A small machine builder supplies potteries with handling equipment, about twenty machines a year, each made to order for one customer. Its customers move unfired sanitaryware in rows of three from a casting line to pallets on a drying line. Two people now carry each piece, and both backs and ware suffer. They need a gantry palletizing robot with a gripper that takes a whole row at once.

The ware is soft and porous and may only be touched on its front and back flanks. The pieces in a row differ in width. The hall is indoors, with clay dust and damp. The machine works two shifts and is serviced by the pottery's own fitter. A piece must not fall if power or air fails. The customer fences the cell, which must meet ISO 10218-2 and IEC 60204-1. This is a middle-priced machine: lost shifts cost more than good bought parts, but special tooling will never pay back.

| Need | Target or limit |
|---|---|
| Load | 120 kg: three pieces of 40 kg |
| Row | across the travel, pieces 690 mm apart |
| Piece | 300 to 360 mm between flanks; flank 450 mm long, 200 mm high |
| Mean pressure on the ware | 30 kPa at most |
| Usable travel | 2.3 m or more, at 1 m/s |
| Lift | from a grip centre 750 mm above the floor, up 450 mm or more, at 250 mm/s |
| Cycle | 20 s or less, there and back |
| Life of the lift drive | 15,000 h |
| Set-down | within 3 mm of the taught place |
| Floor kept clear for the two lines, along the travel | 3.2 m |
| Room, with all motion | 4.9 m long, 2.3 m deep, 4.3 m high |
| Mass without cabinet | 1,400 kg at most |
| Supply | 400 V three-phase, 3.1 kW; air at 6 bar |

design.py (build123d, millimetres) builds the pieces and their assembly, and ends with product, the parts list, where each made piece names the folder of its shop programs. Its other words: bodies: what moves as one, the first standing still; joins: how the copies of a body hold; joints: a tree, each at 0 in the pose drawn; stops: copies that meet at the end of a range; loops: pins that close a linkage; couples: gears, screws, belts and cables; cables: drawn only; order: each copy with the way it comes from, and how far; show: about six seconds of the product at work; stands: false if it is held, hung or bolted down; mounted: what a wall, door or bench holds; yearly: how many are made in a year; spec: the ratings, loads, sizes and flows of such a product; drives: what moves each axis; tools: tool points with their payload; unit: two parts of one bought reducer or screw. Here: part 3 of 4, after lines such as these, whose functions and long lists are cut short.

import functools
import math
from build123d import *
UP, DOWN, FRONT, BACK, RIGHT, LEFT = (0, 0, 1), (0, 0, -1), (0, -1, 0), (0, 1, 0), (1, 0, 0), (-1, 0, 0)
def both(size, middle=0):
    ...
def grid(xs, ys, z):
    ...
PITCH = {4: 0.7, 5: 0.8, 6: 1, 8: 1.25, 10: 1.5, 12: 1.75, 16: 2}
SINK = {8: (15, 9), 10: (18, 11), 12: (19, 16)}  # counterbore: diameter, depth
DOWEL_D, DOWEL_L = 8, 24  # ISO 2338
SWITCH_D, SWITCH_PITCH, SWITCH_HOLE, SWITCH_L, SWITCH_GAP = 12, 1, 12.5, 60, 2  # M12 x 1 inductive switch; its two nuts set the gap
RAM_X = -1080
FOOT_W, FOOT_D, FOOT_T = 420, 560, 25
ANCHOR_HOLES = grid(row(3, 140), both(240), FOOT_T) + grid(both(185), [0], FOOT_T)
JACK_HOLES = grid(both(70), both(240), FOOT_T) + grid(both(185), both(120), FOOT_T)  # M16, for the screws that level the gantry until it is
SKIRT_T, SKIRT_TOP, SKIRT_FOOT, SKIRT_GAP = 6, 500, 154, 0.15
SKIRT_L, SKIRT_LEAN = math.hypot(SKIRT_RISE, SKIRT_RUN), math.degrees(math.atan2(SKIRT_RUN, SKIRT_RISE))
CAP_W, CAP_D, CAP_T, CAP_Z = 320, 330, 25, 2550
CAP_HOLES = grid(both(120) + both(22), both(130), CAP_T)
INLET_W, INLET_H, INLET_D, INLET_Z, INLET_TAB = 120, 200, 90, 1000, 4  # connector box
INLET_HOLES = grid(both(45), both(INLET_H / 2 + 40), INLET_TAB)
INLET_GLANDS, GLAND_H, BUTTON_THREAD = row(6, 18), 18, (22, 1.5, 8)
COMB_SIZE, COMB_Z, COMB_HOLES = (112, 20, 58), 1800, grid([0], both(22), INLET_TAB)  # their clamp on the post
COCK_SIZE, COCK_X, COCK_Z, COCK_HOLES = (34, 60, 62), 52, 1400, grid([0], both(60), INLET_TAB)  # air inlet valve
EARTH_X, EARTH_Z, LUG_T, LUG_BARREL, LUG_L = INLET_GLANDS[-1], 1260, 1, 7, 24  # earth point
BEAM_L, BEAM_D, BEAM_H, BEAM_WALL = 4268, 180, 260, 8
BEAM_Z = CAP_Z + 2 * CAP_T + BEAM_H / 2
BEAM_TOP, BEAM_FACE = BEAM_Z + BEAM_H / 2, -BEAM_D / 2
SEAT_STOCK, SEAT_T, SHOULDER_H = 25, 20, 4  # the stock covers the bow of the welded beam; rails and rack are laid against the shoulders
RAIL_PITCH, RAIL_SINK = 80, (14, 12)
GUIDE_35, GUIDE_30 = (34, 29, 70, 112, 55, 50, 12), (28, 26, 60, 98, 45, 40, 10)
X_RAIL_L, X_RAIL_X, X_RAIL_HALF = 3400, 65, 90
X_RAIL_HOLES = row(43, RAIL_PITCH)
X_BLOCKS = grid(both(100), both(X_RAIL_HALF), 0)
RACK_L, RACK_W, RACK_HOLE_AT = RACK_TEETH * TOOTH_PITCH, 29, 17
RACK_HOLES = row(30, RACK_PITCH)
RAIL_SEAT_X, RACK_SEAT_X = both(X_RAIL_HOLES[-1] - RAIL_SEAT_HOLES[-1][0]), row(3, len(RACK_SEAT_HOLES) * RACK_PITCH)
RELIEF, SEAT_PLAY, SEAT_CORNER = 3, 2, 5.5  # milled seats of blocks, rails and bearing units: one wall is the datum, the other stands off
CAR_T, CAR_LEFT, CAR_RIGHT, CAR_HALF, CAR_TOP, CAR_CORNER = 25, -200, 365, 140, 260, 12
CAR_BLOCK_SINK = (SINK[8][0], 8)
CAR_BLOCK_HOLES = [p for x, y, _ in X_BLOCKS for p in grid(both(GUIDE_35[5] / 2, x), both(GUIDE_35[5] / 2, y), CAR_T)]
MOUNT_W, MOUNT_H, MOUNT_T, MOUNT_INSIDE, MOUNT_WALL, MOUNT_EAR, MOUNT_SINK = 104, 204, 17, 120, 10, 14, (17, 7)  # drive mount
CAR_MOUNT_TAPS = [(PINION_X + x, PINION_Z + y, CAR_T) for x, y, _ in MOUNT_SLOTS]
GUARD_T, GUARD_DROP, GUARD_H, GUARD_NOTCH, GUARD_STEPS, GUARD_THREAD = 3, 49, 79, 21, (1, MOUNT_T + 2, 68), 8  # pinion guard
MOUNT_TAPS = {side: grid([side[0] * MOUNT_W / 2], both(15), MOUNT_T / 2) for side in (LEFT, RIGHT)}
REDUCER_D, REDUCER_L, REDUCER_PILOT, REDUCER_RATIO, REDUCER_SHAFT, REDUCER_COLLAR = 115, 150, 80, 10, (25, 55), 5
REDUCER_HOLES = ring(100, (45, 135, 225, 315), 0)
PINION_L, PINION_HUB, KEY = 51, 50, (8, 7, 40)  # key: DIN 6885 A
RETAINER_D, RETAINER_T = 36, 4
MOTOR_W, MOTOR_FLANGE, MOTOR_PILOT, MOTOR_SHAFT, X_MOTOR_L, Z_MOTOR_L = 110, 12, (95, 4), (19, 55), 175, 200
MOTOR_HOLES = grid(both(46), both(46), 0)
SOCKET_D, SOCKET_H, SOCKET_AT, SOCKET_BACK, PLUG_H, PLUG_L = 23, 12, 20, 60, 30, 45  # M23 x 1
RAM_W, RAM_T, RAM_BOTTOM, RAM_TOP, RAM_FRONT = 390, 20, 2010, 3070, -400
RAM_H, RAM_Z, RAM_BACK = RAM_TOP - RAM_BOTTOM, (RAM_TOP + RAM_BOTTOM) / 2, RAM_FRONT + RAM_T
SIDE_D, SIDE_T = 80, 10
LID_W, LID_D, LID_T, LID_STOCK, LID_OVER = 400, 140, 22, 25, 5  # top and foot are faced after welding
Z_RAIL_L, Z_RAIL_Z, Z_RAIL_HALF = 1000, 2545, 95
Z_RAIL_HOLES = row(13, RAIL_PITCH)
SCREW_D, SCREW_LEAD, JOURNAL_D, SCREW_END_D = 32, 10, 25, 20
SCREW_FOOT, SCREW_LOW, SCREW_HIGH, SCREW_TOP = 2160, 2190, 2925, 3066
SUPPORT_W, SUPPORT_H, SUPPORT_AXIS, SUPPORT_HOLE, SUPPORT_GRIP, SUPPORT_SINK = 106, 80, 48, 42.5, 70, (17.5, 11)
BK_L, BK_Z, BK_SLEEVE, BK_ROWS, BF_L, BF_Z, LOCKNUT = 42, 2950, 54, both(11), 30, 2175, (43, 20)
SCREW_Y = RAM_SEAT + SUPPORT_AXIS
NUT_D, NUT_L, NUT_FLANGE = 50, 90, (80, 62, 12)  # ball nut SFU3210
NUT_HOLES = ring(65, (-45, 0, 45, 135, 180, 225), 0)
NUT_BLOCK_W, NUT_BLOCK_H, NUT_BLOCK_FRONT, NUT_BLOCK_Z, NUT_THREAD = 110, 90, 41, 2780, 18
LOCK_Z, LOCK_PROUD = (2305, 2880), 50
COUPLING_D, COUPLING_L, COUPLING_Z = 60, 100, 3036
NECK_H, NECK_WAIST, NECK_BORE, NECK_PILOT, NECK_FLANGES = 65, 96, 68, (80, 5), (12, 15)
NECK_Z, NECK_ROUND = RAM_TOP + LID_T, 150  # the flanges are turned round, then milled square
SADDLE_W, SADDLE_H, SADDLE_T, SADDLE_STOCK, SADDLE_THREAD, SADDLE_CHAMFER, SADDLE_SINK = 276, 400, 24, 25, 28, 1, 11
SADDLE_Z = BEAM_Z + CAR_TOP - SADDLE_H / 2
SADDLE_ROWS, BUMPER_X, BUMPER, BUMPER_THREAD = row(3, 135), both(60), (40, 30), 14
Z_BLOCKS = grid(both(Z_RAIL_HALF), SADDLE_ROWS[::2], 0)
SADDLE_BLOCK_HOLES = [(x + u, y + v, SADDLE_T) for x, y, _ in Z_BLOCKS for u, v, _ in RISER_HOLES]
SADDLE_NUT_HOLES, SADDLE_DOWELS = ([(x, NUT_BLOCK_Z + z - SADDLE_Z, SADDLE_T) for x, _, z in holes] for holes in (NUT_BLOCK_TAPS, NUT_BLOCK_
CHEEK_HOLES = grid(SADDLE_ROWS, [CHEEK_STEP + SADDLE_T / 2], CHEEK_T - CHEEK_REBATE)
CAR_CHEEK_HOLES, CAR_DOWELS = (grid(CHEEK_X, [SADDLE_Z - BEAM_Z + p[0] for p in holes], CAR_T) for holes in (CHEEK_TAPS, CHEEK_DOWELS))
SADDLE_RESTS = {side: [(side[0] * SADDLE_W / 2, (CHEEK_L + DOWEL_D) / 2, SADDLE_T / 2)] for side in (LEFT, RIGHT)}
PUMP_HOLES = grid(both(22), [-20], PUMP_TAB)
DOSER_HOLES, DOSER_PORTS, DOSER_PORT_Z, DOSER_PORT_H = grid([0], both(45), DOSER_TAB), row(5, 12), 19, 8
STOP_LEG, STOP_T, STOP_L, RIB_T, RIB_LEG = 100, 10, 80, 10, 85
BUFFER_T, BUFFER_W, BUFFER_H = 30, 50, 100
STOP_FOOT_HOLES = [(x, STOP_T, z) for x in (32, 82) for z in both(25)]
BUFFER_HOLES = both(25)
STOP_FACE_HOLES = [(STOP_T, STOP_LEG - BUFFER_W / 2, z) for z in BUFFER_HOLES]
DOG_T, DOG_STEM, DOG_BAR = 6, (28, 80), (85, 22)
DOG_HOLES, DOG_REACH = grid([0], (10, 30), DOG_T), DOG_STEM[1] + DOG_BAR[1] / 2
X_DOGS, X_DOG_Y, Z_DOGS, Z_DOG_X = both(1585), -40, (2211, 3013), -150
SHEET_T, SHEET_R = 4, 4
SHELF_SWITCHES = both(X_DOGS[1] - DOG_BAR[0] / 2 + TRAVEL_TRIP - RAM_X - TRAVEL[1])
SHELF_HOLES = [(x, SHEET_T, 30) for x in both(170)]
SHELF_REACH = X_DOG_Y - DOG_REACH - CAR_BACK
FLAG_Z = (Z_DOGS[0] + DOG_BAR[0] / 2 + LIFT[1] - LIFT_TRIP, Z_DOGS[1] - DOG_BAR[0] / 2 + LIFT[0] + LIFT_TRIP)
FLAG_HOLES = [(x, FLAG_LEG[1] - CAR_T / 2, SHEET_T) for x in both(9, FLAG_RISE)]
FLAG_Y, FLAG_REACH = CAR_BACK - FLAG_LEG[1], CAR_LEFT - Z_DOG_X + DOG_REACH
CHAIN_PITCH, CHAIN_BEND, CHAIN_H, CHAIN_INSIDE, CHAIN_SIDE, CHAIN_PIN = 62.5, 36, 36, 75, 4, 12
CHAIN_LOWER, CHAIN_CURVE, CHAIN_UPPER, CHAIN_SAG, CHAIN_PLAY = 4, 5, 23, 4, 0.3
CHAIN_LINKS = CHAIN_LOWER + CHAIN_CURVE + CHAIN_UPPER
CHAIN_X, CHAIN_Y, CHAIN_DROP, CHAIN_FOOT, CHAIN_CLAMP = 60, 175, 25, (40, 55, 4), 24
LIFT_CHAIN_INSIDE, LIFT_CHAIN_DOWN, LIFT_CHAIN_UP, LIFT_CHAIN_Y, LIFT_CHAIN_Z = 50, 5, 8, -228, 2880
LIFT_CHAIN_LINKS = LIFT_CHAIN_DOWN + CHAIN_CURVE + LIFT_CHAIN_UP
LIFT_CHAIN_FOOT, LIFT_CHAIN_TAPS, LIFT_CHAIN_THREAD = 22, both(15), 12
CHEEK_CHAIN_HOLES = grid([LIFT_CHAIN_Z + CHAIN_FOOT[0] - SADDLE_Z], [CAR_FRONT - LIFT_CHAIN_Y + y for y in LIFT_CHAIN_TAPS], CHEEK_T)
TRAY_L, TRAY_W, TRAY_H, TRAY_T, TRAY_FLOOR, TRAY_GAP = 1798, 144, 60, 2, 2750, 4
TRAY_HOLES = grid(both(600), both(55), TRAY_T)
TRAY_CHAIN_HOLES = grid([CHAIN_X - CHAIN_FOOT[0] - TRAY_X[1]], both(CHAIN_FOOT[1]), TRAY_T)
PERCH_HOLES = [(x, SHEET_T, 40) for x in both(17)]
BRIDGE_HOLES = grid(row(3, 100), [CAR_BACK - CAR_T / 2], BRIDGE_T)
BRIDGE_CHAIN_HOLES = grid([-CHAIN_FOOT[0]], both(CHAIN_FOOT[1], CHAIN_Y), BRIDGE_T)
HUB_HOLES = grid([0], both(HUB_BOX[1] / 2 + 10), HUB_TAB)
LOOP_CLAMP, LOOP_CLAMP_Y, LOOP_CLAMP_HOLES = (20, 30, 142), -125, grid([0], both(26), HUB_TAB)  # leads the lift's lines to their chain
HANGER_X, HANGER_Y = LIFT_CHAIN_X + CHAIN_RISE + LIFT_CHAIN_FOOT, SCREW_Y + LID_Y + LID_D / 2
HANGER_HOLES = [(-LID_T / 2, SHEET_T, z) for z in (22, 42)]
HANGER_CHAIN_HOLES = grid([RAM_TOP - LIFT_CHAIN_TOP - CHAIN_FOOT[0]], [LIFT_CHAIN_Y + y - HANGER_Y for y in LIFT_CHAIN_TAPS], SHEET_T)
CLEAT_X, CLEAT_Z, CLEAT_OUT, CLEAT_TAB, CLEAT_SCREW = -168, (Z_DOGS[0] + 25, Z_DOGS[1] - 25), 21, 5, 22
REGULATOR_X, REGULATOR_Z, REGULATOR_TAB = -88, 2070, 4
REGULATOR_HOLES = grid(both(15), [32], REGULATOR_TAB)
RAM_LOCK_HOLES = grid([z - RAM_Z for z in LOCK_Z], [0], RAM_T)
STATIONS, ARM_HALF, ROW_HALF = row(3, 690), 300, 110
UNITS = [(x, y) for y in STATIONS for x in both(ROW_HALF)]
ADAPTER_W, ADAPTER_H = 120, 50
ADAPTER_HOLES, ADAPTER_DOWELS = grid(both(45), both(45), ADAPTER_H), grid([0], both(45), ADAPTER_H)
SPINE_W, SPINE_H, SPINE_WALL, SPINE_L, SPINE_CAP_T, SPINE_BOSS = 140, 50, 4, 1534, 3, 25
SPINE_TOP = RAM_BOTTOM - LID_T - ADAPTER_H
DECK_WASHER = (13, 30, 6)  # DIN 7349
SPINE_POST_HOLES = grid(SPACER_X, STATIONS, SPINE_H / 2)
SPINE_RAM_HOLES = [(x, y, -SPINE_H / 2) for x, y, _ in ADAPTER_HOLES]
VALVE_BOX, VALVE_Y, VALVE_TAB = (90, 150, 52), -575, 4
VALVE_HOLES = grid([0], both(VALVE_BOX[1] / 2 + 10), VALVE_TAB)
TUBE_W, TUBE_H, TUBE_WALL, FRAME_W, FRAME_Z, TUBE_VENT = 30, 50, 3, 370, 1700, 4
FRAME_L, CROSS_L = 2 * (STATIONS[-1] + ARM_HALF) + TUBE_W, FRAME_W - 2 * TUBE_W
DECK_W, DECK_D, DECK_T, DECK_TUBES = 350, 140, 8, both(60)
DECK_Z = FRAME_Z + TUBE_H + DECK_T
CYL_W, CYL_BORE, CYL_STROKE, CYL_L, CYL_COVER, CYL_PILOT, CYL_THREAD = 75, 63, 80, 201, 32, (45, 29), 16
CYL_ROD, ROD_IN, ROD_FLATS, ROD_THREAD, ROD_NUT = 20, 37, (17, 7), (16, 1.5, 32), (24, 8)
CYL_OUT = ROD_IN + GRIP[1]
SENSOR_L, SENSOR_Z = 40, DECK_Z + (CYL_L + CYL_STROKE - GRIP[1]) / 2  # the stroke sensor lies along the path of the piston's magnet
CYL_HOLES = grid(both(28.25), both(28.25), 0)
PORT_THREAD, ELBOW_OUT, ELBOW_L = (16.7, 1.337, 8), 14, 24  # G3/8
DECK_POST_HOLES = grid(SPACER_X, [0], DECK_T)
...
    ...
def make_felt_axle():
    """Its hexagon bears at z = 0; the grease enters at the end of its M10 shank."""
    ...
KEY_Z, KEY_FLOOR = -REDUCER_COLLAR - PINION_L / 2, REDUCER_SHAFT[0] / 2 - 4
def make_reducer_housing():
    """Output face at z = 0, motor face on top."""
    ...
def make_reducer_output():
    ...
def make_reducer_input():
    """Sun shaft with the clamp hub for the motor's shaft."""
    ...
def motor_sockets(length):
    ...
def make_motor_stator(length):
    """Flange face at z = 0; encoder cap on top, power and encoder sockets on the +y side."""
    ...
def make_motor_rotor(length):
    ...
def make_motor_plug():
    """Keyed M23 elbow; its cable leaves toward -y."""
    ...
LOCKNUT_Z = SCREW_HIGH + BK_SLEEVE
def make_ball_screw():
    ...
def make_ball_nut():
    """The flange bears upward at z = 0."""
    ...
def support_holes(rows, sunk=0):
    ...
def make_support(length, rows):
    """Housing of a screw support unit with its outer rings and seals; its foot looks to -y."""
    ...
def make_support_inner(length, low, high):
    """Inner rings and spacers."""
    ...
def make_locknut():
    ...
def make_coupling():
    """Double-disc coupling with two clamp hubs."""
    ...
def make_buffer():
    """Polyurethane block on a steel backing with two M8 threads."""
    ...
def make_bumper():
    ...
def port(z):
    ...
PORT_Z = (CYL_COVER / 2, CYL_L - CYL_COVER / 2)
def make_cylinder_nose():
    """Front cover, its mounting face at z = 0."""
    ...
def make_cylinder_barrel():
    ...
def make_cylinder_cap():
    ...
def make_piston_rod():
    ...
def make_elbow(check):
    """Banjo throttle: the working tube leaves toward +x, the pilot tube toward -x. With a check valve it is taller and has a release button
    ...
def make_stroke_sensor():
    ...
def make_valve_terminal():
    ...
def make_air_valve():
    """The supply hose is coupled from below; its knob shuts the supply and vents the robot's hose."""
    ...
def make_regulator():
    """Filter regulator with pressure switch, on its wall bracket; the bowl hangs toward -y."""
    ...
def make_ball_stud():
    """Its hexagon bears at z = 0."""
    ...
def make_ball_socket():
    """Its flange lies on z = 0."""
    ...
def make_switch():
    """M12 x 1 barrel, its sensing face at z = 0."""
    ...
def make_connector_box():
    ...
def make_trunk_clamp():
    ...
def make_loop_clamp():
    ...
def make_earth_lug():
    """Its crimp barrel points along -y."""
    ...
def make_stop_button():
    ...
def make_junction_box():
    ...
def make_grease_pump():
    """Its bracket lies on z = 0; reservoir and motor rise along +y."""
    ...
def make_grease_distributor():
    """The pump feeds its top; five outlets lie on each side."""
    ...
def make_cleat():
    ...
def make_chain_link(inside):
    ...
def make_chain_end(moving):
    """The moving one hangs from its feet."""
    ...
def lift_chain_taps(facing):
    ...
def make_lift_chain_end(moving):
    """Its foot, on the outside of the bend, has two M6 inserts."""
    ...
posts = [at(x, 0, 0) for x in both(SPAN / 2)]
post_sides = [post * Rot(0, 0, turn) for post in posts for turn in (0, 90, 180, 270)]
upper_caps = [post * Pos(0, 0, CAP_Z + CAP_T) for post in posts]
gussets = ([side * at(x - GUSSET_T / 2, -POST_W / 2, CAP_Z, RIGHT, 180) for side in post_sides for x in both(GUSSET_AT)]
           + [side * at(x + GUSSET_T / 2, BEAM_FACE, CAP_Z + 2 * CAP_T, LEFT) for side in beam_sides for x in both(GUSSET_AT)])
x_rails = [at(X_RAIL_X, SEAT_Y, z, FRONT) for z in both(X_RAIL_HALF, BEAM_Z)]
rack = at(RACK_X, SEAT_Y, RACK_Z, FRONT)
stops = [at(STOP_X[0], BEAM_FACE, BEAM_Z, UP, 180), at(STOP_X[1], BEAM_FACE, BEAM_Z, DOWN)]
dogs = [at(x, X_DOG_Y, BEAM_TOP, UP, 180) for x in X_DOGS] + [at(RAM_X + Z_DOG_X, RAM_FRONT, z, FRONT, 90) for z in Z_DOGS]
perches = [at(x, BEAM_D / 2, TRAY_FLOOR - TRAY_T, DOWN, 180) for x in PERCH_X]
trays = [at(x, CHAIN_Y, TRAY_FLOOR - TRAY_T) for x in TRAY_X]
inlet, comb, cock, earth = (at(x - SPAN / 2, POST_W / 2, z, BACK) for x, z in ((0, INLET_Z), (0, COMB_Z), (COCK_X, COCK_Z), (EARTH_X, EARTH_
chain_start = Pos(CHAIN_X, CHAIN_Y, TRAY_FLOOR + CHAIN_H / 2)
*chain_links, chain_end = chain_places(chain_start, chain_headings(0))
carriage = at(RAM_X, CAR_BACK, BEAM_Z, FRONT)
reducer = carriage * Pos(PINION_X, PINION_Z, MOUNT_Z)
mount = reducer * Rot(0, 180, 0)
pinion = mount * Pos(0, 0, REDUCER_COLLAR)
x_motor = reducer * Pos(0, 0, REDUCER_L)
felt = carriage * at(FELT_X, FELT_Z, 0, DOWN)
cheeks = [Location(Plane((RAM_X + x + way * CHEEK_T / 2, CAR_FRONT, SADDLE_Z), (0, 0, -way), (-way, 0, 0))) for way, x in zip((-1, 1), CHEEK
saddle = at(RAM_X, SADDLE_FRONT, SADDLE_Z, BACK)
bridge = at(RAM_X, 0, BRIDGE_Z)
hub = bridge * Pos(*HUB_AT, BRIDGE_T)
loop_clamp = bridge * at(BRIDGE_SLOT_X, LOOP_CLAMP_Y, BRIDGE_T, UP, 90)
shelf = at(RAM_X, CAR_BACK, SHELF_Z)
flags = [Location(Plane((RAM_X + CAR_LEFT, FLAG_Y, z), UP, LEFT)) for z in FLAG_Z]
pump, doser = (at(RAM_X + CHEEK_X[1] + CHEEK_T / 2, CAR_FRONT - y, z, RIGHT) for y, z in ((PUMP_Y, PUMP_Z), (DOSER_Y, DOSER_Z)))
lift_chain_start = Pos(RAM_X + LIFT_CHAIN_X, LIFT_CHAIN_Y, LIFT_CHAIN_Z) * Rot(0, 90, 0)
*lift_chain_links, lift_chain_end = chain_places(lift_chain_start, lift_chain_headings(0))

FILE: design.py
switches = ([at(RAM_X + x, X_DOG_Y - DOG_REACH, BEAM_TOP + DOG_T + SWITCH_GAP) for x in SHELF_SWITCHES]
            + [at(RAM_X + Z_DOG_X - DOG_REACH, RAM_FRONT + SWITCH_GAP, z, BACK) for z in FLAG_Z])

axis = at(RAM_X, SCREW_Y, 0)
ram_plate = Location(Plane((RAM_X, RAM_FRONT, RAM_Z), UP, BACK))
z_rails = [ram_plate * Pos(Z_RAIL_Z - RAM_Z, y, RAM_T - RELIEF) for y in both(Z_RAIL_HALF)]
z_blocks = [ram_plate * Pos(SADDLE_Z + z - RAM_Z, x, RAM_T - RELIEF) for x, z, _ in Z_BLOCKS]
nut_block, fixed_unit, floating_unit, z_motor = (axis * Pos(0, 0, z) for z in (NUT_BLOCK_Z, BK_Z, BF_Z, NECK_Z + NECK_H))
locks = [at(RAM_X, RAM_FRONT, z, FRONT) for z in LOCK_Z]
hanger = Location(Plane((RAM_X + HANGER_X, HANGER_Y, RAM_TOP), DOWN, RIGHT))
cleats = [at(RAM_X + CLEAT_X, RAM_FRONT, z, FRONT) for z in CLEAT_Z]
regulator = at(RAM_X + REGULATOR_X, RAM_FRONT, REGULATOR_Z, FRONT)

spine = axis * Pos(0, 0, SPINE_TOP - SPINE_H / 2)
spine_bosses = on([spine], level(SPINE_POST_HOLES, -SPINE_H / 2)) + on([spine], level(SPINE_RAM_HOLES, SPINE_H / 2), DOWN)
spine_screws = on(spine_bosses, [(0, 0, SPINE_H - SINK[12][1])])
valves = axis * Pos(0, VALVE_Y, SPINE_TOP)
frame = axis * Pos(0, 0, FRAME_Z + TUBE_H / 2)
decks = [axis * Pos(0, y, DECK_Z - DECK_T) for y in STATIONS]
units = [axis * Pos(x, y, 0) for x, y in UNITS]
cylinders = [unit * at(0, 0, DECK_Z, UP, 0 if x > 0 else 180) for unit, (x, _) in zip(units, UNITS)]
sleeves = [unit * Pos(0, 0, DECK_Z - DECK_T) for unit in units]
jaws = [unit * Rot(0, 0, turn) for unit in units for turn in (0, 180)]  # the front and the rear half of each unit
arms = [jaw * Pos(0, -ARM_HALF, PIVOT_Z) for jaw in jaws]
brackets = [arm * Pos(0, 0, PIVOT_DROP) for arm in arms]
links = [jaw * at(LINK_OFFSET - LINK_T / 2, -ARM_HALF, KNEE_Z, RIGHT, LINK_ANGLE) for jaw in jaws]
studs = on(arms, [(0, ARM_D / 2 + SHOE_T, -PAD_DROP)], BACK)
pads = [stud * at(0, 0, BALL_OUT + BALL_BASE, DOWN) for stud in studs]
pivot_pins = on(arms, [(BRACKET_GRIP / 2, 0, 0)], RIGHT)
link_pins = on(arms, [(ARM_W / 2, 0, ARM_KNEE)], RIGHT) + on(units, [(PLUNGER_D / 2, 0, APEX_Z)], RIGHT)
clips = [pin * at(0, 0, -grip - PIN_END_PLAY - CLIP[2], UP, 90) for pins, grip in ((pivot_pins, BRACKET_GRIP), (link_pins, ARM_W)) for pin in pins]
elbows = [[cylinder * at(*port(z), RIGHT, 180 * ((x > 0) != (y < 0))) for cylinder, (x, y) in zip(cylinders, UNITS)] for z in PORT_Z]  # at the noses and at the caps
dowels = (on([carriage], level(CAR_DOWELS, CAR_T)) + on([saddle], level(SADDLE_DOWELS, RELIEF)) + [rest for side, points in SADDLE_RESTS.items() for rest in on([saddle], points, side)]
          + on([axis], level(ADAPTER_DOWELS, SPINE_TOP + ADAPTER_H) + level(ADAPTER_DOWELS, SPINE_TOP)))
switch_seats = [(place, SHEET_T) for place in on([shelf], grid(SHELF_SWITCHES, [SHELF_REACH], 0)) + on(flags, [(0, 0, FLAG_REACH)], BACK)] + [(deck, DECK_T) for deck in decks]
plugs = [place for motor, length in ((x_motor, X_MOTOR_L), (z_motor, Z_MOTOR_L)) for place in on([motor], motor_sockets(length), BACK)]

if __name__ == "__main__":
    def copies(piece, places):
        return [place * piece for place in places]

    assembly = Compound(children=[
        *copies(make_foot_plate(), posts),  # Foot plate
        *copies(make_post(), on(posts, [(0, 0, FOOT_T)])),  # Post
        *copies(make_skirt_plate(), [side * Pos(0, -SKIRT_FOOT, FOOT_T) * Rot(90 - SKIRT_LEAN, 0, 0) for side in post_sides]),  # Skirt plate
        *copies(make_cap_plate(), on(posts, [(0, 0, CAP_Z)]) + upper_caps),  # Cap plate
        *copies(make_gusset(), gussets),  # Gusset
        *copies(make_anchor(), on(posts, ANCHOR_HOLES)),  # Anchor
        *copies(make_screw(16, 70), on(upper_caps, CAP_HOLES)),  # Cap bolt
        *copies(make_nut(16, 24, 14.8), on(upper_caps, level(CAP_HOLES, -CAP_T), DOWN)),  # Cap nut
        at(0, 0, BEAM_Z) * make_beam(),  # Beam-1
        *copies(make_beam_end(), [at(-BEAM_L / 2, 0, BEAM_Z, LEFT), at(BEAM_L / 2, 0, BEAM_Z, RIGHT)]),  # Beam end
        *copies(make_rail_seat(), on(x_rails, grid(RAIL_SEAT_X, [0], -SEAT_T))),  # Rail seat
        *copies(make_middle_rail_seat(), on(x_rails, [(0, 0, -SEAT_T)])),  # Middle rail seat
        *copies(make_rack_seat(), on([rack], grid(RACK_SEAT_X, [RACK_HOLE_AT], -SEAT_T))),  # Rack seat
        *copies(make_rail(GUIDE_35, X_RAIL_L, X_RAIL_HOLES), x_rails),  # Travel rail
        *copies(make_screw(8, 25), on(x_rails, grid(X_RAIL_HOLES, [0], GUIDE_35[1] - RAIL_SINK[1]))),  # Travel rail screw
        rack * make_rack(),  # Rack-1
        *copies(make_screw(8, 30), on([rack], grid(RACK_HOLES, [RACK_HOLE_AT], RACK_W - SINK[8][1]))),  # Rack screw
        *copies(make_stop_angle(), stops),  # Stop angle
        *copies(make_stop_rib(), on(stops, [(STOP_T, STOP_T, -RIB_T / 2)])),  # Stop rib
        *copies(make_screw(8, 20), on(stops, STOP_FOOT_HOLES, BACK)),  # Stop screw
        *copies(make_buffer(), on(stops, [(0, STOP_LEG - BUFFER_W / 2, 0)], LEFT)),  # Travel buffer
        *copies(make_screw(8, 20), on(stops, STOP_FACE_HOLES, RIGHT)),  # Buffer screw

        *copies(make_switch_dog(), dogs),  # Switch dog
        *copies(make_screw(6, 16), on(dogs, DOG_HOLES)),  # Dog screw
        *copies(make_tray_bracket(), perches),  # Tray bracket
        *copies(make_screw(8, 12), on(perches, PERCH_HOLES, BACK)),  # Tray bracket screw
        *copies(make_tray(), trays),  # Tray
        *copies(make_screw(6, 16), on(trays, TRAY_HOLES) + on(trays[1:], level(TRAY_CHAIN_HOLES, TRAY_T + CHAIN_FOOT[2]))),  # Tray screw
        *copies(make_nut(6, 10, 5.2, 1.8), on(trays, level(TRAY_HOLES, -SHEET_T), DOWN) + on(trays[1:], level(TRAY_CHAIN_HOLES, 0), DOWN)),  # Tray nut
        inlet * make_connector_box(),  # Connector box-1
        inlet * Pos(0, 0, INLET_D) * make_stop_button(),  # Stop button-1
        comb * make_trunk_clamp(),  # Trunk clamp-1
        cock * make_air_valve(),  # Air valve-1
        *copies(make_screw(6, 12), on([inlet], INLET_HOLES) + on([comb], COMB_HOLES) + on([cock], COCK_HOLES)),  # Post fitting screw
        earth * make_earth_lug(),  # Earth lug-1
        earth * Pos(0, 0, LUG_T) * make_screw(6, 10),  # Earth screw-1
        chain_start * make_chain_end(False),  # Chain fixed end-1
        *copies(make_chain_link(CHAIN_INSIDE), chain_links),  # Chain link
        bridge * Pos(0, CHAIN_Y, -CHAIN_DROP) * make_chain_end(True),  # Chain moving end-1
        *copies(make_screw(6, 10), on([bridge], level(BRIDGE_CHAIN_HOLES, -CHAIN_FOOT[2]), DOWN)),  # Chain screw

        *copies(make_block(GUIDE_35), on([carriage], level(X_BLOCKS, RELIEF - GUIDE_35[4]))),  # Travel block
        carriage * make_carriage_plate(),  # Carriage plate-1
        *copies(make_screw(8, 25), on([carriage], level(CAR_BLOCK_HOLES, CAR_T - CAR_BLOCK_SINK[1]))),  # Travel block screw
        mount * make_drive_mount(),  # Drive mount-1
        *copies(make_screw(10, 30), on([carriage], level(CAR_MOUNT_TAPS, CAR_T + MOUNT_EAR + 2))),  # Drive mount screw
        *copies(make_ring(10.5, 20, 2), on([carriage], level(CAR_MOUNT_TAPS, CAR_T + MOUNT_EAR))),  # Drive mount washer
        mount * Location(Plane((0, -GUARD_DROP, 0), UP, BACK)) * make_pinion_guard(),  # Pinion guard-1
        *copies(make_screw(5, 10), [hole * Pos(0, 0, GUARD_T) for side, holes in MOUNT_TAPS.items() for hole in on([mount], holes, side)]),  # Guard screw
        reducer * make_reducer_housing(),  # Reducer housing-1
        reducer * make_reducer_output(),  # Reducer output-1
        reducer * make_reducer_input(),  # Reducer input-1
        *copies(make_screw(10, 25), on([mount], level(REDUCER_HOLES, MOUNT_T - MOUNT_SINK[1]))),  # Reducer screw
        reducer * at(0, KEY_FLOOR, KEY_Z, BACK) * make_key(),  # Pinion key-1
        pinion * make_pinion(),  # Pinion-1
        pinion * Pos(0, 0, PINION_L) * make_pinion_retainer(),  # Pinion retainer-1
        pinion * Pos(0, 0, PINION_L + RETAINER_T) * make_screw(10, 20),  # Pinion screw-1
        felt * make_felt_axle(),  # Felt pinion axle-1
        felt * make_felt_pinion(),  # Felt pinion-1
        x_motor * make_motor_stator(X_MOTOR_L),  # Travel motor-1
        x_motor * make_motor_rotor(X_MOTOR_L),  # Travel rotor-1
        *copies(make_screw(8, 25), on([x_motor], level(MOTOR_HOLES, MOTOR_FLANGE))),  # Travel motor screw
        *copies(make_motor_plug(), plugs),  # Motor plug
        *copies(make_cheek(), cheeks),  # Cheek
        *copies(make_screw(10, 30), on([carriage], level(CAR_CHEEK_HOLES, SINK[10][1] + RELIEF), DOWN)),  # Cheek screw
        *copies(make_dowel(), on(dowels, [(0, 0, -DOWEL_L / 2)])),  # Dowel
        saddle * make_saddle(),  # Saddle-1
        cheeks[1] * Pos(CHEEK_HOLES[1]) * make_saddle_shim(),  # Saddle shim-1
        *copies(make_screw(12, 40), on(cheeks, level(CHEEK_HOLES, 0), DOWN)),  # Saddle screw
        *copies(make_bumper(), on([saddle], grid(BUMPER_X, [SADDLE_H / 2], SADDLE_T / 2), BACK) + on([saddle], grid(BUMPER_X, [-SADDLE_H / 2], SADDLE_T / 2), FRONT)),  # Lift bumper
        *copies(make_block(GUIDE_30), z_blocks),  # Lift block
        *copies(make_riser(), [block * at(0, 0, GUIDE_30[4], UP, 90) for block in z_blocks]),  # Riser
        *copies(make_screw(8, 60), on([saddle], level(SADDLE_BLOCK_HOLES, SADDLE_T - SADDLE_SINK))),  # Lift block screw
        nut_block * make_nut_block(),  # Nut block-1
        *copies(make_screw(10, 25), on([saddle], level(SADDLE_NUT_HOLES, SADDLE_T - SADDLE_SINK))),  # Nut block screw
        nut_block * make_ball_nut(),  # Ball nut-1
        *copies(make_screw(8, 25), on([nut_block], level(NUT_HOLES, -NUT_FLANGE[2]), DOWN)),  # Ball nut screw
        bridge * make_chain_arm(),  # Chain arm-1
        *copies(make_screw(8, 20), on([bridge], BRIDGE_HOLES)),  # Chain arm screw
        hub * make_junction_box(),  # Junction box-1
        loop_clamp * make_loop_clamp(),  # Loop clamp-1
        *copies(make_screw(6, 10), on([hub], HUB_HOLES) + on([loop_clamp], LOOP_CLAMP_HOLES)),  # Carriage fitting screw
        shelf * make_travel_switch_shelf(),  # Travel switch shelf-1
        *copies(make_lift_switch_bracket(), flags),  # Lift switch bracket
        *copies(make_screw(6, 16), on([shelf], SHELF_HOLES, BACK) + on(flags, FLAG_HOLES)),  # Switch bracket screw
        *copies(make_switch(), switches),  # Limit switch
        *copies(make_nut(SWITCH_D, 18, 6), [seat * at(0, 0, thickness) for seat, thickness in switch_seats]),  # Switch nut
        *copies(make_nut(SWITCH_D, 18, 6), [seat * at(0, 0, 0, DOWN) for seat, _ in switch_seats]),  # Switch jam nut
        pump * make_grease_pump(),  # Grease pump-1
        doser * make_grease_distributor(),  # Grease distributor-1
        *copies(make_screw(6, 16), on([pump], PUMP_HOLES) + on([doser], DOSER_HOLES)),  # Pump screw
        lift_chain_start * make_lift_chain_end(False),  # Lift chain fixed end-1
        *copies(make_screw(6, 30), on(cheeks[:1], level(CHEEK_CHAIN_HOLES, 0), DOWN)),  # Fixed end screw
        *copies(make_chain_link(LIFT_CHAIN_INSIDE), lift_chain_links),  # Lift chain link
        lift_chain_end * make_lift_chain_end(True),  # Lift chain moving end-1
        hanger * make_lift_chain_hanger(),  # Lift chain hanger-1
        *copies(make_screw(6, 12), on([hanger], HANGER_CHAIN_HOLES)),  # Moving end screw
        *copies(make_screw(6, 16), on([hanger], HANGER_HOLES, BACK)),  # Hanger screw

        ram_plate * make_ram_plate(),  # Ram plate-1
        *copies(make_ram_side(), [ram_plate * at(0, way * RAM_W / 2, RAM_T + SIDE_D / 2, facing) for way, facing in ((-1, BACK), (1, FRONT))]),  # Ram side
        axis * Pos(0, 0, RAM_TOP) * make_ram_top(),  # Ram top-1
        axis * Pos(0, 0, RAM_BOTTOM - LID_T) * make_ram_foot(),  # Ram foot-1
        *copies(make_rail(GUIDE_30, Z_RAIL_L, Z_RAIL_HOLES), z_rails),  # Lift rail
        *copies(make_screw(8, 25), on(z_rails, grid(Z_RAIL_HOLES, [0], GUIDE_30[1] - RAIL_SINK[1]))),  # Lift rail screw
        axis * Pos(0, 0, SCREW_FOOT) * make_ball_screw(),  # Ball screw-1
        fixed_unit * make_support(BK_L, BK_ROWS),  # Fixed support-1
        fixed_unit * make_support_inner(BK_L, SCREW_HIGH - BK_Z, LOCKNUT_Z - BK_Z),  # Fixed support inner-1
        floating_unit * make_support(BF_L, [0]),  # Floating support-1
        floating_unit * make_support_inner(BF_L, -BF_L / 2 + 2, SCREW_LOW - BF_Z),  # Floating support inner-1
        axis * Pos(0, 0, LOCKNUT_Z) * make_locknut(),  # Screw locknut-1
        *copies(make_screw(10, 70), on([fixed_unit], support_holes(BK_ROWS, SUPPORT_SINK[1]), BACK) + on([floating_unit], support_holes([0], SUPPORT_SINK[1]), BACK)),  # Support screw
        axis * Pos(0, 0, COUPLING_Z) * make_coupling(),  # Coupling-1
        axis * Pos(0, 0, NECK_Z) * make_motor_neck(),  # Motor neck-1
        *copies(make_screw(6, 20), on([axis], level(MOTOR_HOLES, NECK_Z + NECK_FLANGES[0]))),  # Neck screw
        z_motor * make_motor_stator(Z_MOTOR_L),  # Lift motor-1
        z_motor * make_motor_rotor(Z_MOTOR_L),  # Lift rotor-1
        *copies(make_screw(8, 25), on([z_motor], level(MOTOR_HOLES, MOTOR_FLANGE))),  # Lift motor screw
        *copies(make_screw(12, 70), on(locks, [(0, 0, LOCK_PROUD)])),  # Lock screw
        *copies(make_nut(12, 18, 6), locks),  # Lock screw nut
        *copies(make_cleat(), cleats),  # Cleat
        regulator * make_regulator(),  # Regulator-1
        *copies(make_screw(6, 16), on(cleats, [(CLEAT_SCREW, 0, CLEAT_TAB)]) + on([regulator], REGULATOR_HOLES)),  # Ram fitting screw

        axis * Pos(0, 0, SPINE_TOP) * make_gripper_adapter(),  # Gripper adapter-1
        spine * make_spine(),  # Spine-1
        *copies(make_spine_cap(), [spine * at(0, -SPINE_L / 2, 0, FRONT), spine * at(0, SPINE_L / 2, 0, BACK)]),  # Spine cap
        *copies(make_spine_boss(), spine_bosses),  # Spine boss
        *copies(make_screw(12, 100), spine_screws[len(SPINE_POST_HOLES):]),  # Spine screw
        *copies(make_spacer_post(), on([axis], level(SPINE_POST_HOLES, DECK_Z))),  # Spacer post
        *copies(make_screw(12, 50), spine_screws[:len(SPINE_POST_HOLES)]),  # Spacer screw
        *copies(make_ring(*DECK_WASHER), on(decks, level(DECK_POST_HOLES, 0), DOWN)),  # Deck washer
        *copies(make_screw(12, 30), on(decks, level(DECK_POST_HOLES, -DECK_WASHER[2]), DOWN)),  # Deck screw
        valves * make_valve_terminal(),  # Valve terminal-1
        *copies(make_screw(4, 10), on([valves], VALVE_HOLES)),  # Valve screw
        *copies(make_side_tube(), [frame * Rot(0, 0, turn) * Pos(0, (TUBE_W - FRAME_W) / 2) for turn in (-90, 90)]),  # Side tube
        *copies(make_end_tube(), [frame * Rot(0, 0, turn) * Pos(0, (TUBE_W - FRAME_L) / 2) for turn in (0, 180)]),  # End tube
        *copies(make_cross_tube(), on([frame], grid([0], [y for station in STATIONS for y in both(ARM_HALF, station)][1:-1], 0))),  # Cross tube
        *copies(make_deck_tube(), on([frame], grid([0], [station + y for station in STATIONS for y in DECK_TUBES], 0))),  # Deck tube
        *copies(make_cylinder_deck(), decks),  # Cylinder deck
        *copies(make_switch(), on(decks, [(0, 0, -EYE_PROUD)])),  # Part sensor
        *copies(make_cylinder_nose(), cylinders),  # Cylinder nose
        *copies(make_cylinder_barrel(), cylinders),  # Cylinder barrel
        *copies(make_cylinder_cap(), cylinders),  # Cylinder cap
        *copies(make_piston_rod(), cylinders),  # Piston rod
        *copies(make_elbow(True), elbows[0]),  # Check elbow
        *copies(make_elbow(False), elbows[1]),  # Throttle elbow
        *copies(make_stroke_sensor(), [unit * at(math.copysign(12, -x), CYL_W / 2 - 5, SENSOR_Z, BACK) for unit, (x, _) in zip(units, UNITS)]),  # Stroke sensor
        *copies(make_guide_sleeve(), sleeves),  # Guide sleeve
        *copies(make_guide_bush(), on(sleeves, [(0, 0, -SLEEVE_L)])),  # Guide bush
        *copies(make_set_screw(), on(sleeves, [(0, GUIDE_GROOVE[0] / 2 + SET_SCREW[1], SET_SCREW_HOLE[2])], BACK)),  # Bush screw
        *copies(make_screw(8, 45), on(sleeves, level(CYL_HOLES, -SLEEVE_FLANGE[1]), DOWN)),  # Cylinder screw
        *copies(make_plunger(), on(units, [(0, 0, PLUNGER_Z)])),  # Plunger
        *copies(make_nut(ROD_THREAD[0], *ROD_NUT), on(units, [(0, 0, PLUNGER_TOP)])),  # Rod nut
        *copies(make_pivot_bracket(), brackets),  # Pivot bracket
        *copies(make_screw(8, 16), on(brackets, level(BRACKET_HOLES, TUBE_WALL))),  # Bracket screw
        *copies(make_ring(PIN_D + 0.02, BUSH_D, EAR_T), on(arms, grid((-BRACKET_GRIP / 2, EAR_GAP / 2), [0], 0), RIGHT)),  # Pivot bush
        *copies(make_arm(), arms),  # Arm
        *copies(make_pivot_boss(), on(arms, [(-ARM_W / 2, 0, 0)], RIGHT)),  # Pivot boss
        *copies(make_stud_boss(), on(studs, [(0, 0, -SHOE_T - ARM_D)])),  # Stud boss
        *copies(make_arm_shoe(), on(studs, [(0, 0, -SHOE_T)])),  # Arm shoe
        *copies(make_link(), links),  # Link
        *copies(make_ring(PIN_D + 0.02, BUSH_D, LINK_T), on(links, grid((0, LINK_L), [0], 0))),  # Link bush
        *copies(make_pivot_pin(), pivot_pins),  # Pivot pin
        *copies(make_link_pin(), link_pins),  # Link pin
        *copies(make_clip(), clips),  # E-clip
        *copies(make_ball_stud(), studs),  # Ball stud
        *copies(make_nut(12, 18, 10.8, 3.6), on(arms, [(0, -ARM_D / 2, -PAD_DROP)], FRONT)),  # Stud nut
        *copies(make_ball_socket(), pads),  # Ball socket
        *copies(make_pad_disc(), on(pads, [(0, 0, -PAD_T)])),  # Pad disc
        *copies(make_pad_facing(), on(pads, [(0, 0, -PAD_T - FACING_T)])),  # Pad facing
        *copies(make_screw(5, 12), on(pads, level(PAD_HOLES, BALL_FLANGE[1]))),  # Pad screw
    ])

# ================================================================ the product
STEEL, SHEET_STEEL, ARM_STEEL, SHAFT_STEEL, ALUMINIUM = "mild steel S235", "steel DC01", "structural steel S355", "alloy steel 42CrMo4", "aluminium 6061-T6"
GREY, ORANGE, BLACK, DARK, BRIGHT = "#bfc4bc paint", "#e0552b paint", "#262626 paint", "blackened steel", "steel"
ORIGIN = Location()


def each(name, last, first=1):
    return [f"{name}-{k}" for k in range(first, last + 1)]


def some(name, *numbers):
    return [f"{name}-{k}" for k in numbers]


def part_of(name, size, k):
    """The k-th set of that size, counted from 1."""
    return each(name, size * k, size * (k - 1) + 1)


def spot(place, point=(0, 0, 0)):
    return [round(v, 3) for v in (place * Pos(*point)).position]


def toward(place, way):
    return [round(v, 6) for v in (place * Pos(*way)).position - place.position]


def made(name, material, finish, **more):
    return {name: {"folder": name.lower().replace(" ", "_"), "material": material, "finish": finish, **more}}


def standard(size, *names, finish=DARK):
    return {name: {"bought": size, "finish": finish} for name in names}


def unit(name, what, material, finish, grams, threads=()):
    return {name: {"bought": what, "material": material, "finish": finish, "grams": grams, "threads": list(threads)}}


def thread(points, d, depth, facing=UP, pitch=None, male=False):
    """Threads that run from the points against facing."""
    return [{"male": male, "d": d, "pitch": pitch or PITCH[d], "from": list(p), "to": [v - depth * f for v, f in zip(p, facing)]} for p in points]


def block_threads(guide):
    return thread(grid(both(guide[5] / 2), both(guide[5] / 2), guide[4]), 8, guide[6])


def socket_threads(length):
    return thread(motor_sockets(length), SOCKET_D, -SOCKET_H, BACK, 1, True)


X_GUIDE, Z_GUIDE = "profile rail guide HGH35CA, sealed, 3400 long", "profile rail guide HGH30CA, sealed, 1000 long"
REDUCER = "planetary reducer size 120, 10:1, 120 N m, 180 N m in emergency stops, with clamp hub, output bearings and seal"
X_MOTOR = "AC servo motor 400 V 1.5 kW 3000 rpm 4.77 N m, 110 flange, 24 V 14 N m spring brake, multi-turn absolute encoder"
Z_MOTOR = "AC servo motor 400 V 1.25 kW 1500 rpm 8 N m, 110 flange, 24 V 14 N m spring brake, multi-turn absolute encoder"
BALL_SCREW = "ground ball screw 32 x 10, flange nut SFU3210 with wipers, ends machined for BK25 and BF25"
FIXED_UNIT, FLOATING_UNIT = "support unit BK25 with paired angular-contact bearings 7205 B and seals", "support unit BF25 with ball bearing 6205"
CYLINDER, BALL_JOINT = "pneumatic cylinder ISO 15552, 63 bore, 80 stroke, magnetic piston", "friction ball joint M12 with 76 flange, 2 N m"
CHAIN, LIFT_CHAIN = (f"energy chain 28 x {inside}, R100, pitch 62.5, with strain-relief end brackets" for inside in (CHAIN_INSIDE, LIFT_CHAIN_INSIDE))
FELT_PINION = "felt lubricating pinion module 3, 18 teeth, on a hollow axle M10"
PORT_MALE = thread([(0, 0, 0)], PORT_THREAD[0], PORT_THREAD[2], UP, PORT_THREAD[1], True)
SWITCH_THREAD = thread([(0, 0, SWITCH_L - 10)], SWITCH_D, SWITCH_L - 10, UP, SWITCH_PITCH, True)

pieces = {
    **made("Foot plate", STEEL, GREY, threads=thread(JACK_HOLES, 16, FOOT_T)), **made("Post", STEEL, GREY), **made("Skirt plate", STEEL, GREY), **made("Cap plate", STEEL, GREY), **made("Gusset", STEEL, GREY),
    **made("Beam", STEEL, GREY), **made("Beam end", STEEL, GREY), **made("Rail seat", STEEL, GREY), **made("Middle rail seat", STEEL, GREY), **made("Rack seat", STEEL, GREY),
    **made("Stop angle", STEEL, GREY), **made("Stop rib", STEEL, GREY), **made("Switch dog", STEEL, DARK), **made("Tray bracket", STEEL, GREY), **made("Tray", STEEL, GREY),
    **made("Carriage plate", STEEL, DARK), **made("Drive mount", STEEL, DARK), **made("Pinion guard", STEEL, DARK), **made("Pinion retainer", STEEL, DARK), **made("Cheek", STEEL, DARK), **made("Saddle", STEEL, DARK),
    **made("Riser", ALUMINIUM, "black anodised aluminium"), **made("Nut block", STEEL, DARK), **made("Chain arm", STEEL, BLACK),
    **made("Saddle shim", SHEET_STEEL, DARK), **made("Travel switch shelf", STEEL, DARK), **made("Lift switch bracket", STEEL, DARK), **made("Lift chain hanger", STEEL, DARK),
    **made("Ram plate", STEEL, ORANGE, threads=thread(RAM_LOCK_HOLES, 12, RAM_T)), **made("Ram side", STEEL, ORANGE), **made("Ram top", STEEL, ORANGE), **made("Ram foot", STEEL, ORANGE), **made("Motor neck", ALUMINIUM, "aluminium"),
    **made("Gripper adapter", ALUMINIUM, "aluminium"), **made("Spine", STEEL, ORANGE), **made("Spine boss", STEEL, ORANGE), **made("Spine cap", STEEL, ORANGE), **made("Spacer post", STEEL, "zinc steel"),
    **made("Side tube", STEEL, ORANGE), **made("End tube", STEEL, ORANGE), **made("Cross tube", STEEL, ORANGE), **made("Deck tube", STEEL, ORANGE), **made("Cylinder deck", STEEL, ORANGE),
    **made("Guide sleeve", ALUMINIUM, "aluminium"), **made("Guide bush", "acetal (POM)", "black plastic"), **made("Plunger", SHAFT_STEEL, "nickel"), **made("Pivot bracket", STEEL, DARK),
    **made("Arm", ARM_STEEL, ORANGE), **made("Pivot boss", ARM_STEEL, ORANGE), **made("Stud boss", STEEL, ORANGE), **made("Arm shoe", STEEL, ORANGE),
    **made("Link", ARM_STEEL, DARK), **made("Pivot pin", SHAFT_STEEL, DARK), **made("Link pin", SHAFT_STEEL, DARK),
    **made("Pad disc", STEEL, ORANGE), **made("Pad facing", "rubber NR", "black rubber"),
    # Cap screws are of class 8.8. Each screw that has no self-locking nut or jam nut is set with medium thread locker; the earth screw goes in dry, on bare metal.
    **standard("ISO4762 M4x10", "Valve screw"), **standard("ISO4026 M5x8", "Bush screw"), **standard("ISO4762 M5x10", "Guard screw"), **standard("ISO4762 M5x12", "Pad screw"),
    **standard("ISO4762 M6x10", "Chain screw", "Carriage fitting screw"), **standard("ISO4762 M6x10", "Earth screw", finish="zinc steel"), **standard("ISO4762 M6x12", "Post fitting screw", "Moving end screw"),
    **standard("ISO4762 M6x16", "Dog screw", "Tray screw", "Switch bracket screw", "Pump screw", "Ram fitting screw", "Hanger screw"),
    **standard("ISO4762 M6x20", "Neck screw"), **standard("ISO4762 M6x30", "Fixed end screw"),
    **standard("ISO4762 M8x12", "Tray bracket screw"), **standard("ISO4762 M8x16", "Bracket screw"), **standard("ISO4762 M8x20", "Stop screw", "Buffer screw", "Chain arm screw"),
    **standard("ISO4762 M8x25", "Travel rail screw", "Lift rail screw", "Travel block screw", "Travel motor screw", "Lift motor screw", "Ball nut screw"), **standard("ISO4762 M8x30", "Rack screw"),
    **standard("ISO4762 M8x45", "Cylinder screw"), **standard("ISO4762 M8x60", "Lift block screw"),
    **standard("ISO4762 M10x20", "Pinion screw"), **standard("ISO4762 M10x25", "Reducer screw", "Nut block screw"), **standard("ISO4762 M10x30", "Cheek screw", "Drive mount screw"),
    **standard("ISO4762 M10x70", "Support screw"),
    **standard("ISO4762 M12x30", "Deck screw"), **standard("ISO4762 M12x40", "Saddle screw"), **standard("ISO4762 M12x50", "Spacer screw"), **standard("ISO4762 M12x70", "Lock screw"),
    **standard("ISO4762 M12x100", "Spine screw"), **standard("ISO4762 M16x70", "Cap bolt"),
    **standard("ISO4032 M16", "Cap nut"), **standard("ISO4035 M12", "Lock screw nut"), **standard("ISO4035 M16x1.5", "Rod nut", finish="zinc steel"), **standard("ISO4035 M12x1", "Switch nut", "Switch jam nut", finish="nickel"),
    **standard("ISO7040 M6", "Tray nut", finish="zinc steel"), **standard("ISO7040 M12", "Stud nut", finish="zinc steel"), **standard("ISO7089 M10", "Drive mount washer"),
    **standard("ISO2338 8x24", "Dowel", finish=BRIGHT), **standard("DIN6799 9", "E-clip"),
    **unit("Anchor", "wedge anchor M16 x 150 with nut and washer", "steel", "zinc steel", 160), **unit("Deck washer", "heavy washer DIN 7349, 13 x 30 x 6", "steel", DARK, 27),
    **unit("Travel rail", X_GUIDE, "steel", BRIGHT, 21400), **unit("Travel block", X_GUIDE, "steel", BRIGHT, 1450, block_threads(GUIDE_35)),
    **unit("Lift rail", Z_GUIDE, "steel", BRIGHT, 4470), **unit("Lift block", Z_GUIDE, "steel", BRIGHT, 880, block_threads(GUIDE_30)),
    **unit("Rack", "rack module 3, 29 x 29 x 3000, hardened and ground", "steel", BRIGHT, 16800), **unit("Pinion", "pinion module 3, 24 teeth, bore 25 with keyway, hardened and ground", "steel", DARK, 1000),
    **unit("Pinion key", "parallel key DIN 6885 A 8 x 7 x 40", "steel", BRIGHT, 17),
    **unit("Felt pinion", FELT_PINION, "felt", "#c9c2ae felt", 20), **unit("Felt pinion axle", FELT_PINION, "steel", BRIGHT, 80, thread([(0, 0, -CAR_T)], 10, CAR_T, DOWN, male=True)),
    **unit("Reducer housing", REDUCER, "steel", BLACK, 5200, thread(REDUCER_HOLES, 10, 18, DOWN) + thread(level(MOTOR_HOLES, REDUCER_L), 8, 18)),
    **unit("Reducer output", REDUCER, "steel", BRIGHT, 1800, thread([(0, 0, -REDUCER_SHAFT[1])], 10, 25, DOWN)), **unit("Reducer input", REDUCER, "steel", BRIGHT, 600),
    **unit("Travel motor", X_MOTOR, "aluminium", BLACK, 5200, socket_threads(X_MOTOR_L)), **unit("Travel rotor", X_MOTOR, "steel", BRIGHT, 1700),
    **unit("Lift motor", Z_MOTOR, "aluminium", BLACK, 5400, socket_threads(Z_MOTOR_L)), **unit("Lift rotor", Z_MOTOR, "steel", BRIGHT, 1800),
    **unit("Motor plug", "keyed M23 elbow plug, 630 V 20 A", "zinc", "#3a3a3a plastic", 130, thread([(0, 0, 0)], SOCKET_D, SOCKET_H, DOWN, 1)),

    **unit("Ball screw", BALL_SCREW, "steel", BRIGHT, 5000, thread([(0, 0, LOCKNUT_Z + LOCKNUT[1] + 2 - SCREW_FOOT)], JOURNAL_D, LOCKNUT[1] + 5, UP, 1.5, True)), **unit("Ball nut", BALL_SCREW, "steel", BRIGHT, 950),
    **unit("Fixed support", FIXED_UNIT, "steel", DARK, 2000), **unit("Fixed support inner", FIXED_UNIT, "steel", BRIGHT, 250),
    **unit("Floating support", FLOATING_UNIT, "steel", DARK, 1400), **unit("Floating support inner", FLOATING_UNIT, "steel", BRIGHT, 80),
    **unit("Screw locknut", "precision locknut M25 x 1.5", "steel", DARK, 110, thread([(0, 0, LOCKNUT[1])], JOURNAL_D, LOCKNUT[1], UP, 1.5)),
    **unit("Coupling", "double-disc clamp coupling 60 x 100, bores 19 and 20, 60 N m", "aluminium", "aluminium", 650),
    **unit("Travel buffer", "polyurethane buffer 100 x 50 x 30 on steel backing, 100 J", "rubber", "black rubber", 330, thread(grid([0], BUFFER_HOLES, 0), 8, 13, DOWN)),
    **unit("Lift bumper", "polyurethane buffer 40 x 30, 90 Shore A, on steel backing with M8 stud, 45 J", "rubber", "black rubber", 70, thread([(0, 0, 0)], 8, 10, male=True)),
    **unit("Cylinder nose", CYLINDER, "aluminium", "#303030 paint", 450, thread(CYL_HOLES, 8, CYL_THREAD, DOWN) + thread([port(PORT_Z[0])], PORT_THREAD[0], 11, RIGHT, PORT_THREAD[1])),
    **unit("Cylinder barrel", CYLINDER, "aluminium", "#e4e6e6 paint", 600), **unit("Cylinder cap", CYLINDER, "aluminium", "#303030 paint", 400, thread([port(PORT_Z[1])], PORT_THREAD[0], 11, RIGHT, PORT_THREAD[1])),
    **unit("Piston rod", CYLINDER, "steel", "chrome", 680, thread([(0, 0, -CYL_OUT)], ROD_THREAD[0], ROD_THREAD[2], UP, ROD_THREAD[1], True)),
    **unit("Check elbow", "banjo throttle with pilot check valve and hand release, G3/8, push-in 6, pilot push-in 4", "brass", "nickel", 90, PORT_MALE),
    **unit("Throttle elbow", "banjo throttle G3/8, push-in 6, with unthrottled branch push-in 4", "brass", "nickel", 60, PORT_MALE),
    **unit("Stroke sensor", "magnetic cylinder sensor with slot clamp and two switch points, 24 V", "PA6", "black plastic", 15),
    **unit("Valve terminal", "valve terminal, six 5/3 closed-centre solenoid valves 24 V 1 W with hand overrides, sixteen inputs, fieldbus", "aluminium", "#8e9296 paint", 1300),
    **unit("Air valve", "lockable 3/2 shut-off and exhaust valve G1/4, with coupling plug and push-in 10, on wall bracket", "aluminium", "#a9adb0 paint", 280),
    **unit("Regulator", "filter regulator G1/4 with gauge and pressure switch, on wall bracket", "aluminium", "#a9adb0 paint", 450),
    **unit("Ball stud", BALL_JOINT, "steel", "zinc steel", 135, thread([(0, 0, -SHOE_T - ARM_D + 5)], 12, 21, male=True)), **unit("Ball socket", BALL_JOINT, "steel", "chrome", 400),
    **unit("Pivot bush", "wrapped dry bush 12 x 14 x 10, PTFE on bronze", "bronze", "bronze", 3), **unit("Link bush", "wrapped dry bush 12 x 14 x 6, PTFE on bronze", "bronze", "bronze", 2),
    **unit("Limit switch", "inductive proximity switch M12 x 1, 24 V 10 mA, range 4 mm", "brass", "nickel", 30, SWITCH_THREAD),
    **unit("Part sensor", "diffuse photoelectric sensor M12 x 1, 24 V 20 mA, range 1 m", "brass", "nickel", 30, SWITCH_THREAD),
    **unit("Connector box", "terminal box IP65 with earth stud, six glands and two keyed heavy-duty sockets, 500 V 16 A", "aluminium", GREY, 1900, thread([(0, 0, INLET_D)], BUTTON_THREAD[0], BUTTON_THREAD[2] + 2, UP, BUTTON_THREAD[1])),
    **unit("Stop button", "emergency stop button 22 mm, two break contacts 24 V 2 A", "PA6", "red plastic", 60, thread([(0, 0, 0)], BUTTON_THREAD[0], BUTTON_THREAD[2], UP, BUTTON_THREAD[1], True)),
    **unit("Junction box", "sensor and actuator junction box IP67, 24 V 4 A, keyed sockets", "PA6", "black plastic", 450),
    **unit("Grease pump", "electric grease pump 24 V 20 W with reservoir", "aluminium", "#45432c paint", 900), **unit("Grease distributor", "progressive grease distributor, ten metered outlets", "steel", DARK, 480),
    **unit("Cleat", "two-way cable cleat", "PA6", "black plastic", 15), **unit("Trunk clamp", "six-way cable block clamp", "PA6", "black plastic", 130),
    **unit("Loop clamp", "four-way cable block clamp", "PA6", "black plastic", 90), **unit("Earth lug", "crimp ring lug M6 for 6 mm2", "copper", "nickel", 4),
    **unit("Chain fixed end", CHAIN, "PA6-GF30", "black plastic", 70), **unit("Chain link", CHAIN, "PA6-GF30", "black plastic", 68), **unit("Chain moving end", CHAIN, "PA6-GF30", "black plastic", 80),
    **unit("Lift chain fixed end", LIFT_CHAIN, "PA6-GF30", "black plastic", 65, thread(lift_chain_taps(DOWN), 6, LIFT_CHAIN_THREAD, DOWN)), **unit("Lift chain link", LIFT_CHAIN, "PA6-GF30", "black plastic", 58),
    **unit("Lift chain moving end", LIFT_CHAIN, "PA6-GF30", "black plastic", 65, thread(lift_chain_taps(UP), 6, LIFT_CHAIN_THREAD)),
}

UNIT_NUMBERS, JAW_NUMBERS = range(1, len(units) + 1), range(1, len(jaws) + 1)
JAWS, SEATS = len(jaws), each("Rail seat", 4) + each("Middle rail seat", 2) + each("Rack seat", 3)

bodies = {
    "frame": each("Foot plate", 2),
    "carriage": [*each("Travel block", 4), "Carriage plate-1", *each("Travel block screw", 16), "Drive mount-1", *each("Drive mount screw", 4), *each("Drive mount washer", 4), "Reducer housing-1",
                 "Pinion guard-1", *each("Guard screw", 4), *each("Reducer screw", 4), "Travel motor-1", *each("Travel motor screw", 4), *each("Motor plug", 2), *each("Cheek", 2), *each("Cheek screw", 8), *each("Dowel", 8), "Saddle-1", "Saddle shim-1",
                 *each("Saddle screw", 6), *each("Lift bumper", 4), *each("Lift block", 4), *each("Riser", 4), *each("Lift block screw", 16), "Nut block-1", *each("Nut block screw", 4), "Ball nut-1",
                 *each("Ball nut screw", 6), "Chain arm-1", *each("Chain arm screw", 3), "Junction box-1", "Loop clamp-1", *each("Carriage fitting screw", 4), "Travel switch shelf-1", *each("Lift switch bracket", 2),
                 *each("Switch bracket screw", 6), *each("Limit switch", 4), *each("Switch nut", 4), *each("Switch jam nut", 4), "Grease pump-1", "Grease distributor-1", *each("Pump screw", 4), "Felt pinion axle-1",
                 "Chain moving end-1", *each("Chain screw", 2), "Lift chain fixed end-1", *each("Fixed end screw", 2)],
    "pinion": ["Reducer output-1", "Pinion key-1", "Pinion-1", "Pinion retainer-1", "Pinion screw-1"],
    "felt pinion": ["Felt pinion-1"],
    "travel rotor": ["Travel rotor-1", "Reducer input-1"],
    "ram": ["Ram plate-1", *each("Ram side", 2), "Ram top-1", "Ram foot-1", *each("Lift rail", 2), *each("Lift rail screw", 26), "Fixed support-1", "Floating support-1", *each("Support screw", 6),
            "Motor neck-1", *each("Neck screw", 4), "Lift motor-1", *each("Lift motor screw", 4), *each("Motor plug", 4, 3), *each("Lock screw", 2), *each("Lock screw nut", 2), *each("Cleat", 2), "Regulator-1",
            *each("Ram fitting screw", 4), *each("Switch dog", 4, 3), *each("Dog screw", 8, 5), "Lift chain hanger-1", *each("Hanger screw", 2), "Lift chain moving end-1", *each("Moving end screw", 2),
            *each("Dowel", 12, 9), "Gripper adapter-1", "Spine-1", *each("Spine cap", 2), *each("Spine screw", 4),
            *each("Spine boss", 10), *each("Spacer post", 6), *each("Spacer screw", 6), *each("Deck screw", 6), *each("Deck washer", 6), "Valve terminal-1", *each("Valve screw", 2), *each("Side tube", 2), *each("End tube", 2), *each("Cross tube", 4), *each("Deck tube", 6),
            *each("Cylinder deck", 3), *each("Part sensor", 3), *each("Switch nut", 7, 5), *each("Switch jam nut", 7, 5), *each("Cylinder nose", 6), *each("Cylinder barrel", 6), *each("Cylinder cap", 6), *each("Check elbow", 6), *each("Throttle elbow", 6),
            *each("Stroke sensor", 6), *each("Guide sleeve", 6), *each("Guide bush", 6), *each("Bush screw", 6), *each("Cylinder screw", 24), *each("Pivot bracket", 12), *each("Bracket screw", 24), *each("Pivot bush", 24)],
    "lift screw": ["Ball screw-1", "Fixed support inner-1", "Floating support inner-1", "Screw locknut-1", "Coupling-1", "Lift rotor-1"],
    **{f"plunger {k}": [f"Piston rod-{k}", f"Plunger-{k}", f"Rod nut-{k}", f"Link pin-{JAWS + k}", f"E-clip-{2 * JAWS + k}"] for k in UNIT_NUMBERS},
    **{f"link {j}": [f"Link-{j}", *part_of("Link bush", 2, j)] for j in JAW_NUMBERS},
    **{f"arm {j}": [f"Arm-{j}", f"Pivot boss-{j}", f"Stud boss-{j}", f"Arm shoe-{j}", f"Ball stud-{j}", f"Stud nut-{j}", f"Pivot pin-{j}", f"Link pin-{j}", *some("E-clip", j, JAWS + j)] for j in JAW_NUMBERS},
    **{f"pad {j}": [f"Ball socket-{j}", f"Pad disc-{j}", f"Pad facing-{j}", *part_of("Pad screw", 3, j)] for j in JAW_NUMBERS},
    **{name.lower().replace("-", " "): [name] for name in each("Chain link", CHAIN_LINKS) + each("Lift chain link", LIFT_CHAIN_LINKS)},
}


def joined(how, base, others):
    return [[other, base, how] for other in others]


# All welds are MAG fillet or butt welds.
joins = [
    *[j for k in (1, 2) for j in (
        joined("weld", f"Post-{k}", [f"Foot plate-{k}", f"Cap plate-{k}", *part_of("Skirt plate", 4, k), *part_of("Gusset", 8, k)])
        + joined("weld", f"Foot plate-{k}", part_of("Skirt plate", 4, k)) + joined("weld", f"Cap plate-{k}", part_of("Gusset", 8, k))
        + joined("weld", f"Cap plate-{k + 2}", ["Beam-1", *part_of("Gusset", 4, k + 4)]) + joined("weld", f"Stop angle-{k}", [f"Stop rib-{k}"])
        + [[f"Skirt plate-{4 * k - 3 + n}", f"Skirt plate-{4 * k - 3 + (n + 1) % 4}", "weld"] for n in range(4)]
        + joined("weld", f"Side tube-{k}", each("End tube", 2) + each("Cross tube", 4) + each("Deck tube", 6) + each("Cylinder deck", 3))
        + joined("weld", f"Ram side-{k}", ["Ram plate-1", "Ram top-1", "Ram foot-1"]))],
    *joined("weld", "Beam-1", each("Beam end", 2) + SEATS + each("Gusset", 24, 17)),
    *joined("weld", "Ram plate-1", ["Ram top-1", "Ram foot-1"]), *joined("weld", "Spine-1", each("Spine cap", 2) + each("Spine boss", 10)),
    *[j for k in (1, 2, 3) for j in joined("weld", f"Cylinder deck-{k}", part_of("Deck tube", 2, k))],
    *joined("press", "Carriage plate-1", each("Dowel", 4)), *joined("press", "Nut block-1", each("Dowel", 6, 5)),
    *joined("press", "Saddle-1", each("Dowel", 8, 7)), *joined("press", "Gripper adapter-1", each("Dowel", 12, 9)),
    ["Travel rotor-1", "Reducer input-1", "clamp"], *joined("clamp", "Coupling-1", ["Ball screw-1", "Lift rotor-1"]),
    ["Floating support inner-1", "Ball screw-1", "press"],  # a light push fit, kept on by the unit's own circlip
    *[[f"Stroke sensor-{k}", f"Cylinder barrel-{k}", "clamp"] for k in UNIT_NUMBERS],
    *[j for k in JAW_NUMBERS for j in (joined("press", f"Pivot bracket-{k}", part_of("Pivot bush", 2, k)) + joined("press", f"Link-{k}", part_of("Link bush", 2, k))
                                       + joined("weld", f"Arm-{k}", [f"Pivot boss-{k}", f"Stud boss-{k}", f"Arm shoe-{k}"]) + [[f"Pad facing-{k}", f"Pad disc-{k}", "glue"]])],
]


def chain_bends(headings):
    return [b - a for a, b in zip([0] + headings, headings)]


def joint(name, kind, parent, child, place, way, **more):
    return {"name": name, "type": kind, "on": parent, "moves": child, "at": spot(place), "axis": list(way), **more}


def chain_joints(name, base, links, headings, back):
    """The first link bends back by that much, the others by the sag."""
    return [joint(f"{name} {k}", "hinge", f"{name} link {k - 1}" if k > 1 else base, f"{name} link {k}", link, FRONT, limp=True, range=[-(CHAIN_SAG if k > 1 else back) - bend, CHAIN_BEND + CHAIN_SAG - bend])
            for k, (link, bend) in enumerate(zip(links, chain_bends(headings)), 1)]
